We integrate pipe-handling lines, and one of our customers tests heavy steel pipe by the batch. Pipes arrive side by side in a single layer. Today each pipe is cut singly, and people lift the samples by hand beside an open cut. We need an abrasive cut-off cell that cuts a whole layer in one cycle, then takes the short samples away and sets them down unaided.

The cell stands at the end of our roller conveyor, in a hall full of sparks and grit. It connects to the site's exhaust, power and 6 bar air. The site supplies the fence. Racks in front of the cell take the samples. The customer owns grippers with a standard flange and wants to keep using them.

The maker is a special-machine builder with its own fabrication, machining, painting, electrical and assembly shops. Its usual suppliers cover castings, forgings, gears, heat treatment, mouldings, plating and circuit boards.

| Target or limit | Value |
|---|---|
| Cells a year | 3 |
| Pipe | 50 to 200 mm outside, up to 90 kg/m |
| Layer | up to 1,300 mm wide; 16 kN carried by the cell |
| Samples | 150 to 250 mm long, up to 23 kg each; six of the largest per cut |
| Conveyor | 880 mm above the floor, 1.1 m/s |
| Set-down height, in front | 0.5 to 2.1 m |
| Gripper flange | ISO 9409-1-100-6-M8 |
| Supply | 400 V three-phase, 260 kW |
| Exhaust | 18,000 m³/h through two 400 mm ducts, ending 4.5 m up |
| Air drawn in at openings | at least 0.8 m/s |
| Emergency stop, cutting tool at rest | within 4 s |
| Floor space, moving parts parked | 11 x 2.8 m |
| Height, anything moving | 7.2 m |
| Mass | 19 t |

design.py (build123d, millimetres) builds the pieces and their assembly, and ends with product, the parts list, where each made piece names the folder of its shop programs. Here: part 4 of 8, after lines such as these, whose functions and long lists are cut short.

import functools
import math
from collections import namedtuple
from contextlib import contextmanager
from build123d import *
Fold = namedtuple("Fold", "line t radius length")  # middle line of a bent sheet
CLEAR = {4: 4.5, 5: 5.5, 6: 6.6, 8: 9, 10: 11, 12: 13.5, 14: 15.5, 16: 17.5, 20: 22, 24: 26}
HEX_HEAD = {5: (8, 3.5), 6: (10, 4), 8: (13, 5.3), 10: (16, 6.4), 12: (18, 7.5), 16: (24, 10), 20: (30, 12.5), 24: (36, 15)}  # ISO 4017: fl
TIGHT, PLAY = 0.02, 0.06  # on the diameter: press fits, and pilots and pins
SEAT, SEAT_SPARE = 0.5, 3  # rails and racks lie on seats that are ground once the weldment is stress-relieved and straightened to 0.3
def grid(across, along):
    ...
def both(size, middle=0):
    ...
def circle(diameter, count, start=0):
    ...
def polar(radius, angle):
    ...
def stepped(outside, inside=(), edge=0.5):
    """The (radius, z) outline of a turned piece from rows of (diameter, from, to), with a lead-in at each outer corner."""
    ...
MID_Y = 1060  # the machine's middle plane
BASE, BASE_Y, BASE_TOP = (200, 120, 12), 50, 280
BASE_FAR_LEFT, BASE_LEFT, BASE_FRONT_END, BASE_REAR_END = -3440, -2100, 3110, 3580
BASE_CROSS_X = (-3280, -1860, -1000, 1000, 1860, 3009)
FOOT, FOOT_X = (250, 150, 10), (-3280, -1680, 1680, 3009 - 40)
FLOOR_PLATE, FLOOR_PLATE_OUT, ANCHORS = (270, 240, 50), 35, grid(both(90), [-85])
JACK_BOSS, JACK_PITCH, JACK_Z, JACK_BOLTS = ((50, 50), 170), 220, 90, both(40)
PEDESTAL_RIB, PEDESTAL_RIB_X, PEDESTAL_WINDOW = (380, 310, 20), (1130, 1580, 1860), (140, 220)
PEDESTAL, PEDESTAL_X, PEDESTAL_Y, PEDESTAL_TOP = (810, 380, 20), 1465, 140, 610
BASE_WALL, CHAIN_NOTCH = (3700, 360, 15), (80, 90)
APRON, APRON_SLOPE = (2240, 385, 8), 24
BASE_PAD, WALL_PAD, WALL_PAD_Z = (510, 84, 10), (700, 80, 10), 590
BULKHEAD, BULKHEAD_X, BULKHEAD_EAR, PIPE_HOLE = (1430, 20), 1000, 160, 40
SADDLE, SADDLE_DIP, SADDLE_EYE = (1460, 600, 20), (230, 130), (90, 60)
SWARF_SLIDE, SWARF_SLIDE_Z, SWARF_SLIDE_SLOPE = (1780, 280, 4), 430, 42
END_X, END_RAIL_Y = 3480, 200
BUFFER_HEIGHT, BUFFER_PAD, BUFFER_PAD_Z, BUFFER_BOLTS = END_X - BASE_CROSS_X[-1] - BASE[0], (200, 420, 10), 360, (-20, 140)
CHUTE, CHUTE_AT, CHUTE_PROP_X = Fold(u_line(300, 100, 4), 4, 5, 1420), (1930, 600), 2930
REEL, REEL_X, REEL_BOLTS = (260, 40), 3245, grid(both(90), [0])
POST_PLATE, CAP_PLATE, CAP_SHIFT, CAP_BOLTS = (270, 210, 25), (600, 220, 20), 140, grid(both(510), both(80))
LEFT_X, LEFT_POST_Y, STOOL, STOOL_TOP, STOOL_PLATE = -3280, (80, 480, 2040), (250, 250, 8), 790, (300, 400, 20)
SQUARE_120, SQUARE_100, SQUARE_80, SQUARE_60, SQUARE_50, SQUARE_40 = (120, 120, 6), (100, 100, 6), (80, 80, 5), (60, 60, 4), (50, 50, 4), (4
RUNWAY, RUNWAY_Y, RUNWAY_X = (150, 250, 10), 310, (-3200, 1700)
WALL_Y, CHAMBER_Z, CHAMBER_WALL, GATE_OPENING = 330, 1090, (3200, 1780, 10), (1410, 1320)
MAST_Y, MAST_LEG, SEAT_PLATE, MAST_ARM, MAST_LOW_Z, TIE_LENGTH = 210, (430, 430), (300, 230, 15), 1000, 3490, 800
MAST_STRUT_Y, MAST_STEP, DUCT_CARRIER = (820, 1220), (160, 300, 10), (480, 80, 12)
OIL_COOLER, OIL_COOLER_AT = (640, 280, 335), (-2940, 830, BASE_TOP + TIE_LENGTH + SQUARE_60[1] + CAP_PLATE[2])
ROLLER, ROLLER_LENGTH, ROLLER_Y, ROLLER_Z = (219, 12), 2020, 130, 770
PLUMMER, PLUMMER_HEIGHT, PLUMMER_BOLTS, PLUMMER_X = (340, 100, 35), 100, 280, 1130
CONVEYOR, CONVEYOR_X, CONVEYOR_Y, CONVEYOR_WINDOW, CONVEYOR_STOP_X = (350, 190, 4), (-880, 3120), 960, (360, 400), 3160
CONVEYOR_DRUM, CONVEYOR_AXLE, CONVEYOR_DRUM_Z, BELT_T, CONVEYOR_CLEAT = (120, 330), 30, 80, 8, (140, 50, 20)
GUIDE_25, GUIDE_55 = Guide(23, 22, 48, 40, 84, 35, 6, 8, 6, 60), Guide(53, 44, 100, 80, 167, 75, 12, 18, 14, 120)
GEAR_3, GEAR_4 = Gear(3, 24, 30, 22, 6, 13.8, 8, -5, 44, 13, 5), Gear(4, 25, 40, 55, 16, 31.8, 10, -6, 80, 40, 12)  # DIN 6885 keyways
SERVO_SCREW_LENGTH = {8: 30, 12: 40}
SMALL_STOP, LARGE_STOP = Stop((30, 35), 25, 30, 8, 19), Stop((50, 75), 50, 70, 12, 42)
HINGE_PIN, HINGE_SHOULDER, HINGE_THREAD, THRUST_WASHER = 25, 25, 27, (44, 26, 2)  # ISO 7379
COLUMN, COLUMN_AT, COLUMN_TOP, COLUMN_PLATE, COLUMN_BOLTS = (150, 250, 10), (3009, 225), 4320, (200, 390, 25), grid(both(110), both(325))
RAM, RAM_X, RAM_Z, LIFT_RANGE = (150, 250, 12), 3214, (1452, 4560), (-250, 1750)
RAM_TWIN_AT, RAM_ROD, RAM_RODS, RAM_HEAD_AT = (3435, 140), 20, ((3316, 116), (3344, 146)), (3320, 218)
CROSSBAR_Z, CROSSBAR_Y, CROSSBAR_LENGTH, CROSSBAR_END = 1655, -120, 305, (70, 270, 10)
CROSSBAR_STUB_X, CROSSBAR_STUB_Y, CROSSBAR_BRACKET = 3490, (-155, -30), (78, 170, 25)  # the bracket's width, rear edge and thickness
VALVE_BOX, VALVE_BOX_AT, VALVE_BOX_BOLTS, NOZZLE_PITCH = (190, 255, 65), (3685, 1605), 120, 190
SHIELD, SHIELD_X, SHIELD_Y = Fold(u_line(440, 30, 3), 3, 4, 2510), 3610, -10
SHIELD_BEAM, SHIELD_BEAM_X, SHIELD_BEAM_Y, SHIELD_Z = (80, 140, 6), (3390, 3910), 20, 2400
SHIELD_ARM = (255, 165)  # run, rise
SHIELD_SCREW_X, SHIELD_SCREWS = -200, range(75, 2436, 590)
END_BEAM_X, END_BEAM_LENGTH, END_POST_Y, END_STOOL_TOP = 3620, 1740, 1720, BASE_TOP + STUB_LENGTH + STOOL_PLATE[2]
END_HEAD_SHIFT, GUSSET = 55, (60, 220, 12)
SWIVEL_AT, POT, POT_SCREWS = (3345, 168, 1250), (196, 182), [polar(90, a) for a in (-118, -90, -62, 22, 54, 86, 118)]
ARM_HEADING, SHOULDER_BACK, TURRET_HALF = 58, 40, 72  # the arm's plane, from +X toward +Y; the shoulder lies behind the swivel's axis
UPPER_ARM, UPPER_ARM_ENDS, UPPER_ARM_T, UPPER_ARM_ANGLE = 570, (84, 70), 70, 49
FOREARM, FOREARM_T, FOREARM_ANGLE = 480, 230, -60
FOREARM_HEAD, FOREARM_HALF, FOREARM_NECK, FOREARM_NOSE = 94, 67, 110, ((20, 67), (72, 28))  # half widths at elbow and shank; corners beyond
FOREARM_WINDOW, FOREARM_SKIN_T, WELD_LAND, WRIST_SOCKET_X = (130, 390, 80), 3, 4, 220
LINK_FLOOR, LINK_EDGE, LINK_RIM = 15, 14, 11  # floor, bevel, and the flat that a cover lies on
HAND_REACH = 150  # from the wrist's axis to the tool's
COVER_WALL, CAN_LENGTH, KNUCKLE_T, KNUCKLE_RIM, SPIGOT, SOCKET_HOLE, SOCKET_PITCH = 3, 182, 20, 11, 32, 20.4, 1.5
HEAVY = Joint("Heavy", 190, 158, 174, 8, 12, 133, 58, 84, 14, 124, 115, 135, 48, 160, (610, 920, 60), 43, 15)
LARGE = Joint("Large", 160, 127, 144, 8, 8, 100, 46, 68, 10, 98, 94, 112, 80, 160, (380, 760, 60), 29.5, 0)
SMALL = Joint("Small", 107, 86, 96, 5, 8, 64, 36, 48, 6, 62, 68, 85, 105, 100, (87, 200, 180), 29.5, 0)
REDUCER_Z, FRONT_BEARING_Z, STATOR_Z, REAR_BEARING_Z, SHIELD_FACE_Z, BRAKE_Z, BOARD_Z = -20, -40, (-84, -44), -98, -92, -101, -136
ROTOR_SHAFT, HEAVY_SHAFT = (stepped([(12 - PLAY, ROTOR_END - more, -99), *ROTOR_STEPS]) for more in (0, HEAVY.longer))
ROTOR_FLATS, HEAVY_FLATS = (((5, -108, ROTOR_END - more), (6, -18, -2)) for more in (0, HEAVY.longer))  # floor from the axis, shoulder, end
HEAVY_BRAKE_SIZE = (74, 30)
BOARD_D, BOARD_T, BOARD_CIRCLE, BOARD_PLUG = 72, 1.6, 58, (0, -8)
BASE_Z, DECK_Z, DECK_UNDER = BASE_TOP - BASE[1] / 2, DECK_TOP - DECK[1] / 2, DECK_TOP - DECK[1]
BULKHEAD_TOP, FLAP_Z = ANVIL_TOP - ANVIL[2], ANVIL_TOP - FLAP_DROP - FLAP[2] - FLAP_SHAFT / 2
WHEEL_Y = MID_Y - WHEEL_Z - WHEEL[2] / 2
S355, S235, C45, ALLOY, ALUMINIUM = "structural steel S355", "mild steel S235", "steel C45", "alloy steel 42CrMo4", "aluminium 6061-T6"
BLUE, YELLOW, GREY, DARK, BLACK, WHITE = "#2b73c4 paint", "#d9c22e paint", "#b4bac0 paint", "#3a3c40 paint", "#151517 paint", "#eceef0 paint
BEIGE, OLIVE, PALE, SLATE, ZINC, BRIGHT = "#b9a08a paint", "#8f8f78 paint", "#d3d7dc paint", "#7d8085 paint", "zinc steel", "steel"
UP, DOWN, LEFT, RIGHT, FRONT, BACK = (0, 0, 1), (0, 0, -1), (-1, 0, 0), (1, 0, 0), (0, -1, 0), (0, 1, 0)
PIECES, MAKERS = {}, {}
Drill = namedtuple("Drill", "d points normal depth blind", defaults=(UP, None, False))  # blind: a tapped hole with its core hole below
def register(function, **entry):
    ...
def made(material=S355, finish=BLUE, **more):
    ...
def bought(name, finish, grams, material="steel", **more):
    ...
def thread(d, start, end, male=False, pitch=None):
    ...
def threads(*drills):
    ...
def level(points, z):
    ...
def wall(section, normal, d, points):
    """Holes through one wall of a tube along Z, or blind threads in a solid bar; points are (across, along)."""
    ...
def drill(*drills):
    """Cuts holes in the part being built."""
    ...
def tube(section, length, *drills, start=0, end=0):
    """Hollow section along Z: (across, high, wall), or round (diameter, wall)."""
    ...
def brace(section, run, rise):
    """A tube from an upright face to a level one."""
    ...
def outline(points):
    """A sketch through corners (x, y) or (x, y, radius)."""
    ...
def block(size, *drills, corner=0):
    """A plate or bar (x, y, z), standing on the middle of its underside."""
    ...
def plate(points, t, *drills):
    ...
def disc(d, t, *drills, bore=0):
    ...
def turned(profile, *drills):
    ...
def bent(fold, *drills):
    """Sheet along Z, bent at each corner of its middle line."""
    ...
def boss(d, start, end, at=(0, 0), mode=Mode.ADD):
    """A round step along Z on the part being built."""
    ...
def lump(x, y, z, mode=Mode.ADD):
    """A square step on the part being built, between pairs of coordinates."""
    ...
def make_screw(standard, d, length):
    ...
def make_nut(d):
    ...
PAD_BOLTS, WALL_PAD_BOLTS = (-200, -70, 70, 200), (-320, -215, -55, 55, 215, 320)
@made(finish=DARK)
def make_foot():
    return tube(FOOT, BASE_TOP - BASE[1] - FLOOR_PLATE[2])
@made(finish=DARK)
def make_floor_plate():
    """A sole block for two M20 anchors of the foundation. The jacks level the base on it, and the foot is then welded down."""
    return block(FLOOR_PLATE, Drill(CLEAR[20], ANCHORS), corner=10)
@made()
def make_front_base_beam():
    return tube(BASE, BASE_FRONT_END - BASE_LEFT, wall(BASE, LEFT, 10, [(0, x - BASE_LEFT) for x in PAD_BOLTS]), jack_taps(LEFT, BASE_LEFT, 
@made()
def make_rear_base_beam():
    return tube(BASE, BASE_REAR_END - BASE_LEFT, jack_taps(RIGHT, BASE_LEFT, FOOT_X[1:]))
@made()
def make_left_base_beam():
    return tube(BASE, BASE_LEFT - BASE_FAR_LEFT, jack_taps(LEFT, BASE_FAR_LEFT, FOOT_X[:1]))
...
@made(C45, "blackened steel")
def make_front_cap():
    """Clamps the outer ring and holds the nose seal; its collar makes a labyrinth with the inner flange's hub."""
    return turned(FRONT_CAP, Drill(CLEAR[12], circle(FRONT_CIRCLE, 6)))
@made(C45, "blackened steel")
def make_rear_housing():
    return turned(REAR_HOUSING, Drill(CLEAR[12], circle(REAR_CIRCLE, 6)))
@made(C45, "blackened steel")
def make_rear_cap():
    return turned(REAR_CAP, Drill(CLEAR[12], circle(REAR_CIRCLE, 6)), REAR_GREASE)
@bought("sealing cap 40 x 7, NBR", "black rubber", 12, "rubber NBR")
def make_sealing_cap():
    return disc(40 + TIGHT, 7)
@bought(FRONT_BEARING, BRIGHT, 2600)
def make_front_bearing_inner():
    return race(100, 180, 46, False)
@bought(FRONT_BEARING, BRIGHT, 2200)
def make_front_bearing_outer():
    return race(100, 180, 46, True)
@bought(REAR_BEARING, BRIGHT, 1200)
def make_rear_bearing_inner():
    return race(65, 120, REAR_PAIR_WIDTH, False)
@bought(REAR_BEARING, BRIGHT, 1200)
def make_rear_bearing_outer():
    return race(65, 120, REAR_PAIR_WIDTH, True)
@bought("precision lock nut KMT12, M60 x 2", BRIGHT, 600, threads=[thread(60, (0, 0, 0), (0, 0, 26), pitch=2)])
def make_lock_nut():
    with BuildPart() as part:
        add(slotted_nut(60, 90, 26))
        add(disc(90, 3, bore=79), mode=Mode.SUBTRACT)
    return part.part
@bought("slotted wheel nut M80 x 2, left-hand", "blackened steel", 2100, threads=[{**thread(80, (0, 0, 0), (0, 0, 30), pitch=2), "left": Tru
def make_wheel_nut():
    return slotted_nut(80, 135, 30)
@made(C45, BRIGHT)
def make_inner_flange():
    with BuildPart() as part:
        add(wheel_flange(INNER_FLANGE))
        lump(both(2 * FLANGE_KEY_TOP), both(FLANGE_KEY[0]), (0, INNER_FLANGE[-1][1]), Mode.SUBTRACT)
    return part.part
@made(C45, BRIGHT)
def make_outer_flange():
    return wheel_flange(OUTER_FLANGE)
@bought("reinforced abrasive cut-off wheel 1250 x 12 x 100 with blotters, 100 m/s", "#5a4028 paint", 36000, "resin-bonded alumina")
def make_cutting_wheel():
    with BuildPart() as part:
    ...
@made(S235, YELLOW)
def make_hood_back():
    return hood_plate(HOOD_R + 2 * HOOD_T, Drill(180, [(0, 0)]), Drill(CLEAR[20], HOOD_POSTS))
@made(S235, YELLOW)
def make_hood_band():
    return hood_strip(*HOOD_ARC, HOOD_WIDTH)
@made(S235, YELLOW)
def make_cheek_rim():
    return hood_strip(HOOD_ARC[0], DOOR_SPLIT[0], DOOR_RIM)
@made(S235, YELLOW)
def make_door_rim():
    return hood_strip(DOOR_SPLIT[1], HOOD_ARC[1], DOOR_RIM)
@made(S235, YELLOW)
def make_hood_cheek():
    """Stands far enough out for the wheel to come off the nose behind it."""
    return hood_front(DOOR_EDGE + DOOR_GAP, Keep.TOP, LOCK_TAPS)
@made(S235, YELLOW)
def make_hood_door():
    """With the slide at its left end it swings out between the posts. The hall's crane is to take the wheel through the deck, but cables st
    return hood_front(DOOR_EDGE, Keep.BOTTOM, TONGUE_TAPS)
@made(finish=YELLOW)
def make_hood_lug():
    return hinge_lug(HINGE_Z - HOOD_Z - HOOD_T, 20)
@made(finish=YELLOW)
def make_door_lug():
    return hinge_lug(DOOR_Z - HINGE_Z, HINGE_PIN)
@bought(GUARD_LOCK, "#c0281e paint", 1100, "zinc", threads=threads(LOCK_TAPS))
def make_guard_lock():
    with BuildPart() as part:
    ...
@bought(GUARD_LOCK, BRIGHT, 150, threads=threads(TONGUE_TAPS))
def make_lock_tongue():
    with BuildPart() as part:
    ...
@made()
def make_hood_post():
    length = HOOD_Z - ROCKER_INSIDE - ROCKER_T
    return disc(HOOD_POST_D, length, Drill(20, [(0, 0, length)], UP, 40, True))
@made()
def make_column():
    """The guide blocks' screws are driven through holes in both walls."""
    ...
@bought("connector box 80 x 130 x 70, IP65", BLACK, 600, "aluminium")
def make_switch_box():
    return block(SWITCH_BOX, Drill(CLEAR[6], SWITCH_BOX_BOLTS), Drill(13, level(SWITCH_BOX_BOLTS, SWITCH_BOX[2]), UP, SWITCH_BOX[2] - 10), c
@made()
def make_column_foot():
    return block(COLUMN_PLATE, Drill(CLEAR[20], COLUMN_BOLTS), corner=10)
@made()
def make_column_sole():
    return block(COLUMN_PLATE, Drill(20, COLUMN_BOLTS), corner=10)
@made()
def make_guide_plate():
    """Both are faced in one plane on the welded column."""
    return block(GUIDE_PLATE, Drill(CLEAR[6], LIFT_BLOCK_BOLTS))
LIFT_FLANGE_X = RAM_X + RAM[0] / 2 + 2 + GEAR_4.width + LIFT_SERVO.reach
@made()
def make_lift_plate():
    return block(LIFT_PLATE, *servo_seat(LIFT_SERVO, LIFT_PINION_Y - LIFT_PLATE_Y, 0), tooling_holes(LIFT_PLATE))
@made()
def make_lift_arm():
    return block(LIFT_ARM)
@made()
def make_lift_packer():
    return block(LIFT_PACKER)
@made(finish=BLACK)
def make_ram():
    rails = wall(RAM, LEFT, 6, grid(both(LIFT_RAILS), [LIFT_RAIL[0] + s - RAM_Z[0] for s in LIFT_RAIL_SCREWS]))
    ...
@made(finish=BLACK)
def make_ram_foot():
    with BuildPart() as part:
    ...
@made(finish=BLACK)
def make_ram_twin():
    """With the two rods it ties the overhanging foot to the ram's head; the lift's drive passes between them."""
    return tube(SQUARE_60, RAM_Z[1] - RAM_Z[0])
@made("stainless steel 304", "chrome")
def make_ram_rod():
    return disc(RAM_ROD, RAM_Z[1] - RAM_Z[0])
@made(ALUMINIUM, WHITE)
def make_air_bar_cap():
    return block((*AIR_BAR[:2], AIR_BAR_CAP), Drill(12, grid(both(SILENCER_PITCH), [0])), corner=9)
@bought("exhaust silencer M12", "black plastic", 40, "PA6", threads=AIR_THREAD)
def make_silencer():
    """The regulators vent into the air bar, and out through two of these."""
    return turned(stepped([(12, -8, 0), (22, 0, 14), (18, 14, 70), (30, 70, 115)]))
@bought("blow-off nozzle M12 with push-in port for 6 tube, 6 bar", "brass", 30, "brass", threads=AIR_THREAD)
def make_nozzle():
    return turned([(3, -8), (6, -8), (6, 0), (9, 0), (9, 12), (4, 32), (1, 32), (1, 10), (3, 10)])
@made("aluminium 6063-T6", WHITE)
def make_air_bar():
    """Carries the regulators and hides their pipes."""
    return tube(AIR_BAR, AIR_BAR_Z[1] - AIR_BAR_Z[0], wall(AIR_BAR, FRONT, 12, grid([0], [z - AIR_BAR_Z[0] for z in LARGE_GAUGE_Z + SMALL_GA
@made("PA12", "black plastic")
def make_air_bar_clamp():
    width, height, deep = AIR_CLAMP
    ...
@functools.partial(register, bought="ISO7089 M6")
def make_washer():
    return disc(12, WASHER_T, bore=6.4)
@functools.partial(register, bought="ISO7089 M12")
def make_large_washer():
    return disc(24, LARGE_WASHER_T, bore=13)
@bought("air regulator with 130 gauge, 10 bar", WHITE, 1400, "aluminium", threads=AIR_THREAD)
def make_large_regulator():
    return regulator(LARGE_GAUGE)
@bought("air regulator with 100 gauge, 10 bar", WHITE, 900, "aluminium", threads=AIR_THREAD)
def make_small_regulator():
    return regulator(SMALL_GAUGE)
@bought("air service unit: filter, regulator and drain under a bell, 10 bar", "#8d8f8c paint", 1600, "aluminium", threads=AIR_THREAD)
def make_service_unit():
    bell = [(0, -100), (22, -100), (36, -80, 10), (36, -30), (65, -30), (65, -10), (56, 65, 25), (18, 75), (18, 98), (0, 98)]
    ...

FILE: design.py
CROSSBAR_X = CROSSBAR_STUB_X + SQUARE_60[0] / 2
VALVE_BOX_TAPS = Drill(8, grid(both(VALVE_BOX_BOLTS), [CROSSBAR_Z - VALVE_BOX_AT[1]]), DOWN, 24)


@made()
def make_crossbar_stub():
    return tube(SQUARE_60, CROSSBAR_STUB_Y[1] - CROSSBAR_STUB_Y[0])


@made(finish=BLACK)
def make_crossbar_bracket():
    """Reaches from the ram round the shield's edge"""
    (width, rear, t), x, y = CROSSBAR_BRACKET, RAM_X + RAM[0] / 2, CROSSBAR_STUB_Y[1]
    corners = [(0, rear), (0, y - width, 40), (CROSSBAR_X - x, y - width), (CROSSBAR_X - x, y), (width, y, 15), (width, rear)]
    return plate(corners, t, Drill(RAM_ROD + 2, [(u - x, v) for u, v in RAM_RODS]))


@made()
def make_crossbar():
    """Carries the blast unit on the ram; a second one is the top bar of the shield's bracket."""
    return tube(SQUARE_50, CROSSBAR_LENGTH, Drill(CLEAR[8], [(0, 0, x) for x in both(VALVE_BOX_BOLTS, VALVE_BOX_AT[0] - CROSSBAR_X)], RIGHT))


@made()
def make_crossbar_end():
    """Carries two nozzles: the arm holds its magnet before them, to have the swarf blown off the poles."""
    return block(CROSSBAR_END, Drill(12, grid([0], both(NOZZLE_PITCH))), corner=15)


@bought("air blast unit: 2 l reservoir and two solenoid valves 24 V, 6 bar, IP65", GREY, 2600, "aluminium", threads=threads(VALVE_BOX_TAPS))
def make_blast_unit():
    width, height, deep = VALVE_BOX
    with BuildPart() as part:
        extrude(outline([(-width / 2, 0, 20), (width / 2, 0, 20), (width / 2, height, 45), (-width / 2, height, 85)]), deep, dir=UP)
        fillet(part.edges().filter_by(Plane.XY), 12)
        boss(100, 0, 6, (0, height - 90), Mode.SUBTRACT)  # the reservoir's cap
        drill(VALVE_BOX_TAPS)
    return part.part


@made(S235)
def make_shield():
    return bent(SHIELD, Drill(CLEAR[6], [(SHIELD_SCREW_X, 0, z) for z in SHIELD_SCREWS], FRONT))


@made()
def make_shield_beam():
    return tube(SHIELD_BEAM, SHIELD_BEAM_X[1] - SHIELD_BEAM_X[0], wall(SHIELD_BEAM, LEFT, 18, [(25, 170), (-15, 190), (25, 330), (-15, 350), (0, 500)]))


@made()
def make_shield_post():
    return tube(SQUARE_60, SHIELD.length, wall(SQUARE_60, FRONT, 6, grid([SHIELD_X + SHIELD_SCREW_X - LIFT_FLANGE_X - SQUARE_60[0] / 2], SHIELD_SCREWS)))


@made()
def make_shield_arm():
    return brace(SQUARE_50, *SHIELD_ARM)


SHIELD_EDGE = SHIELD_X + SHIELD.line[0][0] - SHIELD.t / 2


@made()
def make_gusset():
    run, drop, t = GUSSET
    return plate([(0, 0), (0, -drop), (15, -drop), (run, -15), (run, 0)], t)


@made()
def make_end_beam():
    return tube(SQUARE_120, END_BEAM_LENGTH)


# ================================================================ arm

def flange_bolts(joint, x=0):
    return [(x + a, b) for a, b in circle(joint.circle, joint.count, 180 / joint.count)]


def output_bolts(joint, x=0):
    return [(x + a, b) for a, b in circle(joint.out_circle, 8, 22.5)]


def reducer_seat(joint, x=0):
    return Drill(joint.pilot, [(x, 0)]), Drill(joint.screw, flange_bolts(joint, x))


def output_seat(joint, x=0):
    return Drill(SPIGOT, [(x, 0)]), Drill(CLEAR[joint.out_screw], output_bolts(joint, x))


def shield_bolts(joint):
    return circle((joint.stator + joint.housing) / 2, 3, -30)


def can_radius(joint):
    return math.ceil(joint.flange / 2) + 14


def can_bolts(joint):
    return circle(2 * can_radius(joint) - 14, 3, 90)


BOARD_BOLTS = circle(BOARD_CIRCLE, 3, 30)
POT_PROFILE = [(64, -40), (71, -40), (80, -25), (88, 0), (94, 40), (97, 80), (98, 120), (98, POT[1] - 1), (97, POT[1]), (82.5, POT[1]), (82, POT[1] - 0.5), (82, 0), (64, 0), (63.5, -0.5), (63.5, -39.5)]


@made(ALUMINIUM, BLACK)
def make_swivel_pot():
    return turned(POT_PROFILE, Drill(LARGE.screw, flange_bolts(LARGE), UP, 14, True), Drill(8, level(POT_SCREWS, POT[1]), UP, 23, True))


def mirrored(half):
    """An outline that is symmetric about X, from the corners of its upper half."""
    return [(x, -y) for x, y in half] + half[::-1]


def inset(points, by):
    """The corners of an anticlockwise outline, moved inward."""
    corners, moved = [Vector(*p) for p in points], []
    for a, b, c in zip(corners[-1:] + corners, corners, corners[1:] + corners[:1]):
        come, go = (b - a).normalized(), (c - b).normalized()
        moved.append(tuple(b + Vector(UP).cross(come + go) * (by / (1 + come.dot(go))))[:2])
    return moved


def facets(x, half, side):
    """Two corners of an eight-sided end round a joint at x, from the tip."""
    flat = round(half * math.tan(math.radians(22.5)))
    return [(x + side * half, flat), (x + side * flat, half)]


def taper(length, big, small):
    """Two circles along X, joined by their tangents."""
    lean = math.degrees(math.asin((big - small) / length))
    with BuildSketch() as sketch:
        with BuildLine():
            root, tip = CenterArc((0, 0), big, 90 - lean, 180 + 2 * lean), CenterArc((length, 0), small, lean - 90, 180 - 2 * lean)
            Line(root @ 1, tip @ 0)
            Line(tip @ 1, root @ 0)
        make_face()
    return sketch.sketch


UPPER_OUTLINE = mirrored(facets(0, UPPER_ARM_ENDS[0], -1) + facets(UPPER_ARM, UPPER_ARM_ENDS[1], 1)[::-1])
UPPER_SCREWS = mirrored([(UPPER_ARM * k / 2, UPPER_ARM_ENDS[0] + (UPPER_ARM_ENDS[1] - UPPER_ARM_ENDS[0]) * k / 2 - LINK_EDGE - LINK_RIM / 2) for k in range(3)])
CLIP_X = (130, 430)


@made(ALUMINIUM, WHITE)
def make_upper_arm():
    """A bevelled beam; both reducers' outputs lie against its floor. At three a year it is milled, not cast"""
    with BuildPart() as part:
        extrude(outline(UPPER_OUTLINE), UPPER_ARM_T, dir=UP)
        chamfer(part.edges().group_by(Axis.Z)[-1], LINK_EDGE)
        extrude(Pos(0, 0, LINK_FLOOR) * taper(UPPER_ARM, *[half - LINK_EDGE - LINK_RIM for half in UPPER_ARM_ENDS]), UPPER_ARM_T, dir=UP, mode=Mode.SUBTRACT)
        drill(*output_seat(HEAVY), *output_seat(LARGE, UPPER_ARM), Drill(4, level(UPPER_SCREWS, UPPER_ARM_T), UP, 10, True))
    return part.part


@made("aluminium 5052-H32", WHITE)
def make_upper_arm_cover():
    return plate(inset(UPPER_OUTLINE, LINK_EDGE), COVER_WALL, Drill(CLEAR[4], UPPER_SCREWS), Drill(5, grid(CLIP_X, [0])))


@bought("twin cable holder with M5 stud", "black plastic", 15, "PA6", threads=[thread(5, (0, 0, 0), (0, 0, -6), True)])
def make_cable_holder():
    with BuildPart() as part:
        add(block((16, 52, 28), Drill(18, [(0, y, 15) for y in both(22)], RIGHT), corner=3))
        boss(5, -6, 0)
    return part.part


FOREARM_SHANK = [(FOREARM_NECK, FOREARM_HALF), *[(FOREARM + x, y) for x, y in FOREARM_NOSE]]
FOREARM_OUTLINE = mirrored(facets(0, FOREARM_HEAD, -1) + facets(0, FOREARM_HEAD, 1)[1:] + FOREARM_SHANK)
SKIN_LINE = [p for p in inset(FOREARM_OUTLINE, WELD_LAND + FOREARM_SKIN_T / 2) if p[1] < 0]
FOREARM_SKIN = Fold([(SKIN_LINE[0][0], 0), *SKIN_LINE, (SKIN_LINE[-1][0], 0)], FOREARM_SKIN_T, 5, FOREARM_T - 2 * LINK_FLOOR)
FOREARM_SCREWS = [*grid((FOREARM_NECK + 15, FOREARM - 60), both(2 * FOREARM_HALF - 32)), *grid([FOREARM + 60], both(44))]
ELBOW_LID_SCREWS = circle(2 * FOREARM_HEAD - 6, 4, 22.5)


@made(ALUMINIUM, WHITE)
def make_forearm():
    """The cheek of the welded box that seats the elbow's reducer; the wrist's drive goes in through it."""
    start, end, width = FOREARM_WINDOW
    with BuildPart() as part:
        with BuildSketch():
            add(outline(FOREARM_OUTLINE))
            with Locations(((start + end) / 2, 0)):
                SlotOverall(end - start, width, mode=Mode.SUBTRACT)
        extrude(amount=LINK_FLOOR)
        drill(*reducer_seat(LARGE), Drill(SMALL.flange + 3, [(FOREARM, 0)]), Drill(4, FOREARM_SCREWS))
    return part.part


@made(ALUMINIUM, WHITE)
def make_forearm_cheek():
    """Seats the wrist's reducer; the elbow's drive goes in through it."""
    lid = Drill(4, level(ELBOW_LID_SCREWS, LINK_FLOOR), UP, 9, True)
    return plate(FOREARM_OUTLINE, LINK_FLOOR, *reducer_seat(SMALL, FOREARM), Drill(LARGE.flange + 3, [(0, 0)]), Drill(20, [(WRIST_SOCKET_X, 0)]), lid)


@made("aluminium 5052-H32", WHITE)
def make_forearm_skin():
    """Two of them, TIG welded between the cheeks, close the box."""
    return bent(FOREARM_SKIN)


@made("aluminium 5052-H32", WHITE)
def make_forearm_cover():
    return plate(mirrored([(FOREARM_NECK - 25, FOREARM_HALF - 25), *FOREARM_SHANK]), COVER_WALL, Drill(CLEAR[4], FOREARM_SCREWS))


@made("aluminium 5052-H32", WHITE)
def make_elbow_lid():
    return plate(mirrored(facets(0, FOREARM_HEAD, -1) + facets(0, FOREARM_HEAD, 1)[::-1]), COVER_WALL, Drill(CLEAR[4], ELBOW_LID_SCREWS), Drill(SOCKET_HOLE, [(0, 0)]))


def knuckle_ring(joint, reach, width, middle, *drills):
    """Seats a reducer; its tongue runs to the plate that carries it."""
    with BuildPart() as part:
        with BuildSketch():
            Circle(can_radius(joint))
            Polygon((0, -width / 2), (reach, middle - width / 2), (reach, middle + width / 2), (0, width / 2), align=None)
        extrude(amount=LINK_FLOOR)
        drill(*reducer_seat(joint), Drill(3.9, can_bolts(joint)), *drills)
    return part.part


def motor_can(joint):
    r, t, end = can_radius(joint), COVER_WALL, CAN_LENGTH + joint.longer
    screws = [(x, -y) for x, y in can_bolts(joint)]
    with BuildPart() as part:
        add(turned([(r - t, 0), (r, 0), (r, 50, 200), (r - 18, end, 22), (0, end), (0, end - 8), (r - 17 - t, end - 8, 15), (r - t, 50, 200)]))
        for point in screws:
            boss(11, 0, 20, point)
        drill(Drill(2.8, screws, DOWN, 16), Drill(SOCKET_HOLE, [(0, 0)]))
    return part.part


TURRET_DROP = KNUCKLE_T + 13 + can_radius(HEAVY)  # from the swivel's output to the shoulder's axis
HAND_RETURN = FOREARM_T / 2 + SMALL.out_z - LINK_FLOOR  # from the wrist's output back to the forearm's middle
HAND_BOLTS = range(-33, 34, 22)


@made(ALUMINIUM, WHITE)
def make_turret_plate():
    with BuildPart() as part:
        with BuildSketch():
            Circle(TURRET_HALF)
            Rectangle(TURRET_HALF, 2 * TURRET_HALF, align=(Align.MIN, Align.CENTER))
        extrude(amount=KNUCKLE_T)
        drill(*output_seat(LARGE))
    return part.part


@made(ALUMINIUM, WHITE)
def make_turret_ring():
    """Welded under the turret plate, and then bored."""
    return knuckle_ring(HEAVY, TURRET_DROP - KNUCKLE_T, 2 * (TURRET_HALF - WELD_LAND), -SHOULDER_BACK)


@made("PA12", WHITE)
def make_turret_can():
    return motor_can(HEAVY)


@made(ALUMINIUM, DARK)
def make_hand_plate():
    """A crank on the wrist's output; the ring on its edge brings the tool back into the forearm's middle plane."""
    half = SMALL.output / 2 + KNUCKLE_RIM
    (far, near), edge = both(2 * half, -HAND_REACH), SMALL.offset
    with BuildPart() as part:
        with BuildSketch():
            Circle(half)
            Polygon(polar(half - 1, 205), (edge - half, far), (edge, far), (edge, near), polar(half - 1, 30), align=None)
        extrude(amount=KNUCKLE_T)
        drill(*output_seat(SMALL), Drill(SMALL.out_screw, [(edge, y - HAND_REACH, KNUCKLE_T / 2) for y in HAND_BOLTS], RIGHT, 18, True))
    return part.part


@made(ALUMINIUM, DARK)
def make_hand_ring():
    return knuckle_ring(SMALL, HAND_RETURN + KNUCKLE_T, SMALL.output + 2 * KNUCKLE_RIM, 0, Drill(CLEAR[SMALL.out_screw], grid([HAND_RETURN + KNUCKLE_T / 2], HAND_BOLTS)))


@made("PA12", DARK)
def make_hand_can():
    return motor_can(SMALL)


TOOL_T, TOOL_PILOT, TOOL_BOLTS, TOOL_PIN, TOOL_PIN_AT = 24, 63, circle(100, 6, 30), (8, 16), (50, 0)
TOOL_FLANGE = stepped([(125, 0, TOOL_T)], [(SPIGOT, 0, 10), (TOOL_PILOT, 10, TOOL_T)])
MAGNET, MAGNET_BOLTS = (130, 100, 70), [p for p in TOOL_BOLTS if abs(p[0]) > 1]


@made(ALUMINIUM, DARK)
def make_tool_flange():
    """ISO 9409-1-100-6-M8: six M8 on 100, a centring bore of 63 H7 and a pin hole of 8 H7."""
    return turned(TOOL_FLANGE, Drill(CLEAR[6], output_bolts(SMALL)), Drill(8, TOOL_BOLTS), Drill(TOOL_PIN[0], [TOOL_PIN_AT]))


@bought("electro-permanent magnet gripper 48 V, V poles for pipe 50 to 200, 1.2 kN, with its own pulse store and reversing bridge, part sensor, RS-485, ISO 9409 pilot and pin", DARK, 4200)
def make_magnet_gripper():
    length, width, height = MAGNET
    with BuildPart() as part:
        add(block(MAGNET, Drill(CLEAR[8], MAGNET_BOLTS), Drill(15, level(MAGNET_BOLTS, height), UP, height - 25), corner=10))
        extrude(Plane.YZ * outline([(-45, height), (0, height - 20), (45, height)]), length, both=True, mode=Mode.SUBTRACT)
        add(turned(stepped([(TOOL_PILOT - 2 * PLAY, -6, 1)])))
        add(Pos(*TOOL_PIN_AT) * turned(stepped([(TOOL_PIN[0] - PLAY / 2, *both(TOOL_PIN[1]))])))
        for x in both(TOOL_PIN[0], TOOL_PIN_AT[0]):  # a relieved pin: it clocks the gripper, and leaves the centring to the pilot
            lump(both(5, x), both(TOOL_PIN[0]), (-TOOL_PIN[1], 0), Mode.SUBTRACT)
    return part.part


# ---------------------------------------------------------------- joint drives

HEAVY_REDUCER, LARGE_REDUCER, SMALL_REDUCER = (f"strain wave reducer size {size}, {joint.ratio}:1, with crossed roller bearing and seal" for size, joint in ((50, HEAVY), (40, LARGE), (25, SMALL)))


def circular_spline(joint):
    """The reducer's case, with the outer ring of its output bearing."""
    face = joint.out_z - 3
    inside = [(joint.cup + 0.2, REDUCER_Z, 8), (joint.output + 12, 8, face - 8), (joint.output, face - 8, face)]
    return turned(stepped([(joint.flange, REDUCER_Z, 0), (joint.pilot - PLAY, 0, face)], inside), Drill(CLEAR[joint.screw], flange_bolts(joint)))


def output_taps(joint):
    return Drill(joint.out_screw, level(output_bolts(joint), joint.out_z), UP, 2 * joint.out_screw + 4)


def flexspline(joint):
    """The thin cup, with the inner ring of the output bearing and the output flange."""
    face, low = joint.out_z - 3, REDUCER_Z + 2
    outside = [(joint.cup, low, 8.05), (joint.output + 12 - PLAY, 8.05, face - 8.05), (joint.output - PLAY, face - 8.05, joint.out_z), (SPIGOT - PLAY, joint.out_z, joint.out_z + 6)]
    return turned(stepped(outside, edge=0.3), Drill(joint.cup - 2, [(0, 0, low)], DOWN, 30), output_taps(joint))


def flatted_bore(d, floor):
    """A bore with a driving flat, through the part being built."""
    with BuildSketch() as bore:
        Circle(d / 2)
        split(bisect_by=Plane.YZ.offset(floor), keep=Keep.BOTTOM)
    extrude(bore.sketch, 200, both=True, mode=Mode.SUBTRACT)


def wave_generator(joint):
    with BuildPart() as part:
        boss(joint.cup - 2.1, REDUCER_Z + 2, -2)
        flatted_bore(14, ROTOR_FLATS[1][0])
    return part.part


@bought(HEAVY_REDUCER, BRIGHT, 4600)
def make_heavy_circular_spline():
    return circular_spline(HEAVY)


@bought(HEAVY_REDUCER, BRIGHT, 3200, threads=threads(output_taps(HEAVY)))
def make_heavy_flexspline():
    return flexspline(HEAVY)


@bought(HEAVY_REDUCER, BRIGHT, 1100)
def make_heavy_wave_generator():
    return wave_generator(HEAVY)


@bought(LARGE_REDUCER, BRIGHT, 2700)
def make_large_circular_spline():
    return circular_spline(LARGE)


@bought(LARGE_REDUCER, BRIGHT, 1700, threads=threads(output_taps(LARGE)))
def make_large_flexspline():
    return flexspline(LARGE)


@bought(LARGE_REDUCER, BRIGHT, 600)
def make_large_wave_generator():
    return wave_generator(LARGE)


@bought(SMALL_REDUCER, BRIGHT, 850)
def make_small_circular_spline():
    return circular_spline(SMALL)


@bought(SMALL_REDUCER, BRIGHT, 480, threads=threads(output_taps(SMALL)))
def make_small_flexspline():
    return flexspline(SMALL)


@bought(SMALL_REDUCER, BRIGHT, 170)
def make_small_wave_generator():
    return wave_generator(SMALL)


def housing_profile(joint):
    """Seats for stator, front bearing and lip seal; a spigot centres it in the reducer."""
    outside = [(joint.housing, SHIELD_FACE_Z, REDUCER_Z - 8), (joint.flange, REDUCER_Z - 8, REDUCER_Z), (joint.cup + 0.2 - PLAY, REDUCER_Z, REDUCER_Z + 1.5)]
    inside = [(joint.stator + PLAY, SHIELD_FACE_Z, STATOR_Z[1]), (joint.stator - 6, STATOR_Z[1], FRONT_BEARING_Z), (35 + PLAY / 2, FRONT_BEARING_Z, -30), (28, -30, -27), (30, -27, REDUCER_Z + 1.5)]
    return stepped(outside, inside, 0.4)


def shield_profile(joint):
    return stepped([(joint.housing, BRAKE_Z, SHIELD_FACE_Z), (joint.stator, SHIELD_FACE_Z, REAR_BEARING_Z + 10)], [(30, BRAKE_Z, REAR_BEARING_Z), (35 + PLAY / 2, REAR_BEARING_Z, REAR_BEARING_Z + 10)], 0.4)


LEAD_HOLE_AT, BRAKE_LEAD_AT = polar(LARGE.lead, 90), polar(28, 210)


def motor_housing(joint):
    return turned(housing_profile(joint), Drill(CLEAR[joint.screw], flange_bolts(joint)), Drill(4, level(shield_bolts(joint), SHIELD_FACE_Z), DOWN, 10, True))

def end_shield(joint):
    return turned(shield_profile(joint), Drill(CLEAR[4], shield_bolts(joint)), Drill(4, BOARD_BOLTS), Drill(7, [(0, joint.lead)]))


@made(ALUMINIUM, "aluminium")
def make_heavy_motor_housing():
    return motor_housing(HEAVY)


@made(ALUMINIUM, "aluminium")
def make_large_motor_housing():
    return motor_housing(LARGE)


@made(ALUMINIUM, "aluminium")
def make_small_motor_housing():
    return motor_housing(SMALL)


@made(ALUMINIUM, "aluminium")
def make_heavy_end_shield():
    return end_shield(HEAVY)


@made(ALUMINIUM, "aluminium")
def make_large_end_shield():
    return end_shield(LARGE)


@made(ALUMINIUM, "aluminium")
def make_small_end_shield():
    return end_shield(SMALL)


def motor_shaft(profile, flats):
    with BuildPart() as part:
        add(turned(profile))
        for floor, *span in flats:
            lump((floor, 10), both(20), sorted(span), Mode.SUBTRACT)
    return part.part


@made(ALLOY, BRIGHT)
def make_rotor_shaft():
    return motor_shaft(ROTOR_SHAFT, ROTOR_FLATS)


@made(ALLOY, BRIGHT)
def make_heavy_rotor_shaft():
    return motor_shaft(HEAVY_SHAFT, HEAVY_FLATS)


HEAVY_MOTOR, LARGE_MOTOR, SMALL_MOTOR = (f"frameless servo motor {joint.stator} x 26, 48 V {torque} Nm" for joint, torque in ((HEAVY, 6), (LARGE, 3.6), (SMALL, 1.5)))


def stator(joint):
    return turned(stepped([(joint.stator, *STATOR_Z)], [(round(0.6 * joint.stator), *STATOR_Z)]))


def rotor(joint):
    span = (STATOR_Z[0] + 4, STATOR_Z[1] - 4)
    return turned(stepped([(round(0.6 * joint.stator) - 1, *span)], [(30, *span)]))


@bought(HEAVY_MOTOR, "copper", 1100)
def make_heavy_stator():
    return stator(HEAVY)


@bought(HEAVY_MOTOR, BRIGHT, 400)
def make_heavy_rotor():
    return rotor(HEAVY)


@bought(LARGE_MOTOR, "copper", 820)
def make_large_stator():
    return stator(LARGE)


@bought(LARGE_MOTOR, BRIGHT, 260)
def make_large_rotor():
    return rotor(LARGE)


@bought(SMALL_MOTOR, "copper", 400)
def make_small_stator():
    return stator(SMALL)


@bought(SMALL_MOTOR, BRIGHT, 100)
def make_small_rotor():
    return rotor(SMALL)


@functools.partial(register, bought="BEARING 6003")
def make_rotor_bearing_inner():
    return disc(22.8, 10, bore=17)


@functools.partial(register, bought="BEARING 6003")
def make_rotor_bearing_outer():
    return turned(stepped([(35, 0, 10)], [(22.9, 0, 10)], 0.3))


@bought("radial lip seal 17 x 30 x 7, NBR", "black rubber", 8, "rubber NBR")
def make_lip_seal():
    return turned([(14, 0), (15 + TIGHT / 2, 0), (15 + TIGHT / 2, 7), (13, 7), (13, 2), (10.5, 2), (10.5, 6), (8.35, 5), (8.35, 4), (9.5, 0)])


BRAKE, HEAVY_BRAKE = "spring-applied holding brake 48 V 3 Nm", "spring-applied holding brake 48 V 7 Nm"


@bought(BRAKE, DARK, 310)
def make_brake():
    with BuildPart() as part:
        add(turned(stepped([(46, BRAKE_Z - 26, BRAKE_Z - 5), (67, BRAKE_Z - 5, BRAKE_Z)], [(24.2, BRAKE_Z - 26, BRAKE_Z)])))
        drill(Drill(CLEAR[4], BOARD_BOLTS), Drill(7, [LEAD_HOLE_AT]))
    return part.part


@bought(HEAVY_BRAKE, DARK, 700)
def make_heavy_brake():
    d, length = HEAVY_BRAKE_SIZE
    span = (BRAKE_Z - length, BRAKE_Z)
    return turned(stepped([(d, *span)], [(24.2, *span)]), Drill(CLEAR[4], BOARD_BOLTS), Drill(9, level(BOARD_BOLTS, span[0]), DOWN, length - 5))


def flatted_hub(length):
    with BuildPart() as part:
        boss(24, BRAKE_Z - length, ROTOR_FLATS[0][1])
        flatted_bore(12, ROTOR_FLATS[0][0])
    return part.part


@bought(BRAKE, BRIGHT, 45)
def make_brake_hub():
    return flatted_hub(25)


@bought(HEAVY_BRAKE, BRIGHT, 45)
def make_heavy_brake_hub():
    return flatted_hub(HEAVY_BRAKE_SIZE[1] - 1)


@functools.partial(register, bought="MAGNET 6x3")
def make_encoder_magnet():
    return disc(6, 3)


SPACER = BRAKE_Z - 5 - BOARD_Z


def spacer_of(length):
    ends = [thread(4, (0, 0, 0), (0, 0, -12), True), thread(4, (0, 0, length), (0, 0, length - 10))]
    return bought(f"hexagon spacer M4 x {length}, male and female", ZINC, round(length / 3), threads=ends)


def spacer(length):
    with BuildPart() as part:
        with BuildSketch():
            RegularPolygon(3.5, 6, major_radius=False)
        extrude(amount=length)
        boss(4, -12, 0)
        boss(4, length - 10, length, mode=Mode.SUBTRACT)
    return part.part


@spacer_of(SPACER)
def make_board_spacer():
    return spacer(SPACER)


@spacer_of(SPACER + HEAVY.longer)
def make_heavy_board_spacer():
    return spacer(SPACER + HEAVY.longer)


@made("FR4", "green plastic")
def make_joint_board():
    """Three-phase bridge with phase current sensors, angle sensor with buffered turn count, RS-485 driver and brake switch; its underside faces the motor."""
    return disc(BOARD_D, BOARD_T, Drill(4.3, [(x, -y) for x, y in BOARD_BOLTS]))


@bought("socket lock nut M20 x 1.5", "brass", 12, "brass", threads=[thread(20, (0, 0, 0), (0, 0, 5), pitch=SOCKET_PITCH)])
def make_socket_nut():
    return plate(circle(30, 6), 5, Drill(20, [(0, 0)]))


@bought("keyed hybrid T socket M20 x 1.5, 48 V 120 A through with a fuse holder, branch fused at 25 A, with six signal pins", DARK, 90, "zinc", threads=[thread(20, (0, 0, 0), (0, 0, -13), True, SOCKET_PITCH)])
def make_joint_socket():
    with BuildPart() as part:
        boss(20, -13, 0)
        boss(28, 0, 28)
        with Locations(Plane((0, 0, 15), z_dir=RIGHT)):
            Cylinder(11, 44)
    return part.part


# ================================================================ layout, in the order of assembly

PLACES, BODY_OF, JOINS, ORDER, WELDS = {}, {}, [], [[]], []
JOINTS, STOPS, COUPLES, DRIVES = [], [], [], []
FLIP = Rot(180, 0, 0)
REAR = Pos(0, 2 * MID_Y, 0) * Rot(0, 0, 180)  # turns a front piece to its place at the rear


def at(x, y, z, normal=UP, across=None):
    """A place whose Z is normal; its X is the product's X, or its Y where the normal lies along X."""
    return Plane((x, y, z), x_dir=across or (BACK if abs(normal[0]) == 1 else RIGHT), z_dir=normal).location


def way(place, direction=UP):
    return (place * Pos(*direction)).position - place.position


def spot(place, *point):
    return (place * Pos(*point)).position


def rounded(vector):
    return [round(c, 5) + 0.0 for c in Vector(*vector)]


def copy(name, place, body="frame"):
    PLACES.setdefault(name, []).append(place)
    label = f"{name}-{len(PLACES[name])}"
    BODY_OF[label] = body
    return label


def step(labels, source, travel=300):
    """source: the direction that the copies come from, or a list of straight moves from their place outward."""
    ORDER[-1].append({"put": labels, **({"path": [rounded(move) for move in source]} if isinstance(source, list) else {"from": rounded(source), "travel": travel})})


def fit(name, places, source=None, body="frame", weld=(), travel=300, **joins):
    """Puts copies in from a direction (their own Z if none is given). weld names the pieces that they are welded to where they touch."""
    batches = {}
    for place in places if isinstance(places, list) else [places]:
        label = copy(name, place, body)
        WELDS.append((label, [c for c in BODY_OF if c != label and BODY_OF[c] == body and (c in weld or c.rpartition("-")[0] in weld)]))
        JOINS.extend([label, other, how] for how, other in joins.items())
        batches.setdefault(None if source else tuple(rounded(way(place))), []).append(label)
    for direction, labels in batches.items():
        step(labels, direction or source, travel)
    return label


def unit(place, source, *parts, travel=300):
    """Puts in the parts of one bought unit: (name, body) or (name, body, own place)."""
    labels = [copy(name, own[0] if own else place, body) for name, body, *own in parts]
    step(labels, source, travel)
    return labels

def screws(standard, d, length, place, points=((0, 0),), body="frame", under=False, travel=0, path=None):
    """Screws whose heads bear on the XY plane of a place, from above it or from under it. All metal threads get medium threadlocker."""
    size = f"{d}x{length}" if standard == "TAPPING" else f"M{d}x{length}"
    name = {"ISO4762": "Cap screw ", "ISO4017": "Bolt ", "ISO4026": "Set screw ", "TAPPING": "Tapping screw "}[standard] + size
    PIECES[name], MAKERS[name] = {"bought": f"{standard} {size}"}, functools.partial(make_screw, standard, d, length)
    fit(name, [place * Pos(*p) * (FLIP if under else Pos()) for p in points], path, body, travel=travel or length + 10)


cap_screws, bolts = functools.partial(screws, "ISO4762"), functools.partial(screws, "ISO4017")


def stock_length(t, d):
    """The stock length of a screw that passes t and then engages about 1.3 d."""
    return 5 * round((t + 1.3 * d) / 5)


def set_screw(hub, tap, length, body, path=None):
    """Its tip bears on the key, at the floor of a hub's tapped hole."""
    screws("ISO4026", tap.d, length, hub * at(*tap.points[0], tap.normal) * Pos(0, 0, length - tap.depth), body=body, travel=tap.depth + 10, path=path)


def nuts(d, places, path=None, travel=30, body="frame"):
    name = f"Nut M{d}"
    PIECES[name], MAKERS[name] = {"bought": f"ISO4032 M{d}"}, functools.partial(make_nut, d)
    fit(name, places, path, body, travel=travel)


@contextmanager
def aside(name, source, travel=600):
    """What is fitted inside is built on the bench, and then put in as one."""
    ORDER.append([])
    yield
    steps = ORDER.pop()
    ORDER[-1].append({"group": name, "steps": steps})
    step(["@" + name], source, travel)


def joint(name, kind, on, moves, point, axis, limits=None, **more):
    JOINTS.append({"name": name, "type": kind, "on": on, "moves": moves, "at": rounded(point), "axis": rounded(axis), **({"range": list(limits)} if limits else {}), **more})


def drive(name, by, rated, peak, speed, brake=True):
    DRIVES.append({"joint": name, "by": list(by), "rated": rated, "peak": peak, "speed": speed, "brake": brake})


def slanted(point, heading, rise_way, run, rise):
    """The place of a brace that leaves an upright face."""
    along, up = Vector(heading), Vector(rise_way)
    return at(*point, tuple(along * run + up * rise), tuple(up * run - along * rise))


def gussets(corner, out, pitch, hosts):
    """Two of them, in the corner between an upright face and the plate that it carries."""
    place = at(*corner, tuple(Vector(out).cross(Vector(UP))), out)
    fit("Gusset", [place * Pos(0, 0, z - GUSSET[2] / 2) for z in both(pitch)], DOWN, weld=hosts, travel=60)


def end_stops(name, size, place, span, body, hosts, sunk=SEAT):
    """Welded stops at both ends of a rail, or a single one if there is no span; place is the start of the span. Returns their buffers."""
    ends = [place, place * Pos(0, 0, span[1] - span[0]) * Rot(0, 180, 0)] if span else [place]
    faces = [end * Pos(0, sunk, -size.buffer) for end in ends]
    fit(f"{name} stop", [face * Pos(0, size.section[1] / 2, -size.length) for face in faces], way(place, BACK), body, hosts)
    return [fit(f"{name} buffer", face * Pos(0, size.at), body=body, travel=30) for face in faces]


def guideway(guide, rail_name, block_name, place, holes, blocks, rail_body, block_body, path=None):
    """A rail with its blocks, screwed down, and capped where it lies in the chamber; returns the blocks."""
    labels = unit(place, way(place, BACK), (rail_name, rail_body), *[(block_name, block_body, place * Pos(0, 0, z)) for z in blocks], travel=100)
    seat = guide.rail_h - guide.rail_screw - 3
    covered = [z for z in holes if min(abs(z - block_z) for block_z in blocks) < guide.length / 2 + guide.rail_screw]
    shift = way(place) * math.copysign(guide.length + 160, holes[0] + holes[-1] - sum(blocks))  # the blocks are run along to reach the last screws
    for batch in ([z for z in holes if z not in covered], covered):
        first = len(ORDER[-1])
        cap_screws(guide.rail_screw, stock_length(seat, guide.rail_screw), place * at(0, seat, 0, BACK), [(0, -z) for z in batch], rail_body, path=path)
        if guide is GUIDE_55:
            fit("Rail cap", [place * at(0, guide.rail_h, z, FRONT) for z in batch], path, rail_body, press=labels[0])
    for late in ORDER[-1][first:]:
        late["aside"] = {label: rounded(shift) for label in labels[1:]}
    return labels[1:]


def pivot(head, body, source=None, washers_from=None):
    """A shoulder screw through an eye and its two thrust washers; head is the place of its head's underside."""
    fit("Thrust washer", head * Pos(0, 0, -HINGE_SHOULDER), washers_from, body, travel=100)
    fit("Thrust washer", head * Pos(0, 0, -THRUST_WASHER[2]), washers_from, body, travel=100)
    fit("Hinge pin", head, source, body, travel=60)


def limit(name, limits, blocks, stops):
    STOPS.extend({"joint": name, "at": value, "between": [a, b]} for value, a, b in zip(limits, blocks, stops))


def servo_drive(name, servo, place, plate_t, body, joint_name):
    """A gearmotor with its pinion, bolted through a plate; the pinion turns on a hinge of its own."""
    turning = joint_name + " pinion"
    parts = unit(place, way(place, DOWN), (name, body), (name + " shaft", turning), travel=350)
    cap_screws(servo.screw, SERVO_SCREW_LENGTH[servo.screw], place * Pos(0, 0, plate_t), servo_bolts(servo), body)
    wheel = fit("Small pinion" if servo.gear is GEAR_3 else "Large pinion", place * Pos(0, 0, servo.reach), body=turning, travel=100)
    set_screw(place * Pos(0, 0, servo.reach), hub_tap(servo.gear), 8 if servo.gear is GEAR_3 else 16, turning)
    joint(turning, "hinge", body, turning, spot(place, 0, 0, servo.reach), way(place))
    return parts, wheel


def rack_couple(name, wheel, rack_copy, gear, sense):
    COUPLES.append({"follows": name + " pinion", "drive": name, "ratio": sense * 360 / (math.pi * gear.module * gear.teeth), "between": [wheel, rack_copy]})


CONVEYOR_PLACE = at(0, CONVEYOR_Y, BASE_TOP)
REEL_PLACE = at(REEL_X, END_POST_Y - BASE[0] / 2, BASE_Z, FRONT)


def lay_conveyor():
    axle = lambda x: at(x, CONVEYOR_Y, BASE_TOP + CONVEYOR_DRUM_Z, BACK)
    bodies, cleat = ("conveyor tail", "conveyor"), CONVEYOR_PLACE * Pos(*CLEAT_AT)
    fit("Conveyor cleat", cleat, weld=["Base cross beam"])
    frame, tail, head, belt = unit(CONVEYOR_PLACE, RIGHT, ("Conveyor frame", "frame"), *[("Conveyor drum", body, axle(x)) for body, x in zip(bodies, CONVEYOR_X)],
                                   ("Conveyor belt", "frame", axle(sum(CONVEYOR_X) / 2)), travel=4800)
    bolts(10, 20, cleat * Pos(0, 0, CONVEYOR_CLEAT[2] + CONVEYOR[2]), CLEAT_BOLTS)
    for body, x in zip(bodies, CONVEYOR_X):
        joint(body, "hinge", "frame", body, axle(x).position, BACK)
    COUPLES.append({"follows": bodies[0], "drive": bodies[1], "between": [tail, head], "belt": belt})
    drive("conveyor", (frame, head), 65, 130, 290, False)


def lay_base():
    beams = ["Front base beam", "Rear base beam", "Left base beam", "Base cross beam", "End rail"]
    rear_y, inner = 2 * MID_Y - BASE_Y, BASE_Y + BASE[0] / 2
    fit("Front base beam", at(BASE_LEFT, BASE_Y, BASE_Z, RIGHT), UP)
    fit("Base cross beam", [at(x, inner, BASE_Z, BACK) for x in BASE_CROSS_X[1:]], UP, weld=beams)
    fit("Rear base beam", at(BASE_LEFT, rear_y, BASE_Z, RIGHT), UP, weld=beams)
    fit("Left base beam", [at(BASE_FAR_LEFT, y, BASE_Z, RIGHT, inward) for y, inward in ((BASE_Y, BACK), (rear_y, FRONT))], UP, weld=beams)
    fit("Base cross beam", at(BASE_CROSS_X[0], inner, BASE_Z, BACK), UP, weld=beams)
    fit("End rail", at(END_X, END_RAIL_Y, BASE_Z, BACK), UP, weld=beams)
    fit("Base stub", [at(BASE_CROSS_X[-1] + BASE[0] / 2, y, BASE_Z, RIGHT) for y in (END_RAIL_Y + BASE[0] / 2, END_POST_Y)], UP, weld=beams)
    feet = [at(x, y, 0, UP, across) for x in FOOT_X for y, across in ((BASE_Y, RIGHT), (rear_y, LEFT))] + [at(END_X, y, 0, UP, FRONT) for y in (END_RAIL_Y + 130, END_POST_Y)]
    fit("Foot", [foot * Pos(0, 0, FLOOR_PLATE[2]) for foot in feet], DOWN, weld=beams)
    jacks = [turn * at(side * x + dx, BASE_Y - BASE[0] / 2 - JACK_BOSS[0][1] / 2, JACK_Z) for side, turn in ((1, Pos()), (-1, REAR)) for x in FOOT_X for dx in both(JACK_PITCH)]
    fit("Jack boss", jacks, UP, weld=beams)
    wall_place, walls = at(0, WALL_Y + BASE_WALL[2], BASE_TOP + BASE_WALL[1] / 2, FRONT), ["Base wall"]
    fit("Base wall", [wall_place, REAR * wall_place], UP, weld=beams)
    fit("Bulkhead", [at(x - BULKHEAD[1] / 2, MID_Y, BASE_TOP, RIGHT) for x in both(2 * BULKHEAD_X)], UP, weld=beams + walls, travel=600)
    fit("Spark plate", at(BULKHEAD[1] / 2 - BULKHEAD_X, WHEEL_Y + SPARK_PLATE.length / 2, BULKHEAD_TOP - 10, FRONT), RIGHT, weld=["Bulkhead"])
    fit("Swarf slide", Pos(0, WALL_Y + BASE_WALL[2], SWARF_SLIDE_Z) * Rot(-SWARF_SLIDE_SLOPE, 0, 0) * Pos(0, SWARF_SLIDE[1] / 2), DOWN, weld=["Base wall"], travel=500)
    fit("Saddle", [at(x - SADDLE[2] / 2, MID_Y, BASE_TOP, RIGHT) for x in both(2 * PEDESTAL_RIB_X[2])], UP, weld=beams + walls, travel=600)
    ribs = lambda xs: [at(side * x - PEDESTAL_RIB[2] / 2, y, BASE_TOP + PEDESTAL_RIB[1] / 2, RIGHT) for side in (-1, 1) for x in xs for y in (PEDESTAL_Y, 2 * MID_Y - PEDESTAL_Y)]
    fit("Pedestal rib", ribs(PEDESTAL_RIB_X[:2]), UP, weld=beams[:2] + walls, travel=600)
    fit("Pedestal end", ribs(PEDESTAL_RIB_X[2:]), UP, weld=[*beams[:2], "Saddle"], travel=700)
    apron = Pos(0, WALL_Y - polar(APRON[1], APRON_SLOPE)[0], BASE_TOP) * Rot(APRON_SLOPE, 0, 0) * Pos(0, APRON[1] / 2, 0)
    fit("Apron", apron, UP, weld=["Pedestal rib"], travel=600)
    tops = [at(PEDESTAL_X, PEDESTAL_Y, PEDESTAL_TOP - PEDESTAL[2]), at(-PEDESTAL_X, PEDESTAL_Y, PEDESTAL_TOP, DOWN, LEFT)]
    fit("Pedestal top", tops + [REAR * p for p in tops], UP, weld=["Pedestal rib", "Pedestal end"])
    risers = [at(x, ROLLER_Y - PLUMMER[0] / 2, (PEDESTAL_TOP + ROLLER_Z - PLUMMER_HEIGHT) / 2, BACK) for x in both(2 * PLUMMER_X)]
    fit("Riser", risers + [REAR * p for p in risers], UP, weld=["Pedestal top"])
    fit("Stool", [at(LEFT_X, y, BASE_TOP) for y in LEFT_POST_Y], weld=beams)
    fit("Box stub", at(END_X, END_POST_Y, BASE_TOP), weld=beams)
    for x, y, z in [(LEFT_X, y, STOOL_TOP) for y in LEFT_POST_Y] + [(END_X, END_POST_Y, END_STOOL_TOP)]:
        fit("Stool plate", at(x, y, z - STOOL_PLATE[2]), weld=["Stool", "Box stub"])
    for side in (-1, 1):
        gussets((END_X + side * RUNWAY[0] / 2, END_POST_Y, END_STOOL_TOP - STOOL_PLATE[2]), (side, 0, 0), 200, ["Box stub", "Stool plate"])
        gussets((END_X, END_POST_Y + side * RUNWAY[1] / 2, END_STOOL_TOP - STOOL_PLATE[2]), (0, side, 0), 100, ["Box stub", "Stool plate"])
        for y in LEFT_POST_Y:
            gussets((LEFT_X, y + side * STOOL[1] / 2, STOOL_TOP - STOOL_PLATE[2]), (0, side, 0), 200, ["Stool", "Stool plate"])
    fit("Column sole", at(*COLUMN_AT, BASE_TOP), weld=beams)
    buffer = at(END_X + (BASE[0] - BASE[1]) / 2, END_RAIL_Y + BASE[0] / 2, BASE_TOP, UP, BACK)
    fit("Base stub", buffer, weld=beams)
    fit("Buffer lid", buffer * Pos(0, 0, BUFFER_HEIGHT), weld=["Base stub"])
    chute = at(*CHUTE_AT, BASE_TOP, (CHUTE_PROP_X - CHUTE_AT[0], 0, SMALL_STOP.length), BACK)
    fit("Small stop", [at(CHUTE_PROP_X + SMALL_STOP.section[0] / 2, y, BASE_TOP) for y in both(240, CHUTE_AT[1])], weld=beams)
    fit("Sample chute", chute, UP, weld=["Base cross beam-4", "Small stop"])
    fit("Step plate", chute * Pos(0, MAST_STEP[0] / 2 + 1, -MAST_STEP[2]) * Rot(0, 0, 90), way(chute, BACK), weld=["Sample chute"])
    fit("Tie tube", at(LEFT_X, OIL_COOLER_AT[1], BASE_TOP), weld=beams)
    fit("Head bar", at(LEFT_X - SQUARE_100[0] / 2, OIL_COOLER_AT[1], BASE_TOP + TIE_LENGTH + SQUARE_60[1] / 2, RIGHT), UP, weld=["Tie tube"])
    fit("Cap plate", at(*OIL_COOLER_AT) * Pos(0, 0, -CAP_PLATE[2]), weld=["Head bar"])
    for k, jack in enumerate(jacks, 1):
        with aside(f"levelling screw {k}", DOWN, 50):
            bolts(24, 70, jack * Pos(0, 0, FLOOR_PLATE[2] + HEX_HEAD[24][1] - JACK_Z), under=True)
            nuts(24, jack * FLIP, UP, 80)
        bolts(12, 65, jack * at(0, -JACK_BOSS[0][1] / 2, BASE_Z - JACK_Z, FRONT), grid([0], JACK_BOLTS))
    fit("Floor plate", [foot * Pos(0, -FLOOR_PLATE_OUT) for foot in feet], DOWN, weld=["Foot"])
    lay_conveyor()
    for name, place, points in (("Base pad", at(0, BASE_Y - BASE[0] / 2, BASE_Z, FRONT), grid(PAD_BOLTS, [0])), ("Wall pad", at(0, WALL_Y, WALL_PAD_Z, FRONT), grid(WALL_PAD_BOLTS, [0])),
                                ("Buffer pad", at(END_X + BASE[0] / 2, END_RAIL_Y + BASE[0] / 2, BUFFER_PAD_Z, RIGHT), grid([0], BUFFER_BOLTS))):
        fit(name, place)
        bolts(10, 20, place * Pos(0, 0, 10), points)
    fit("Hose reel", REEL_PLACE, travel=150)
    cap_screws(10, 55, REEL_PLACE * Pos(0, 0, REEL[1]), REEL_BOLTS)


def plummer(place, source, fixed, turning, shaft):
    ring = unit(place, source, ("Plummer housing", fixed), ("Plummer ring", turning), travel=400)[1]
    JOINS.append([ring, shaft, "press"])


def plummer_bolts(place, body):
    bolts(16, 60, place * at(0, PLUMMER[2] - PLUMMER_HEIGHT, 0, BACK), grid(both(PLUMMER_BOLTS), [0]), body)
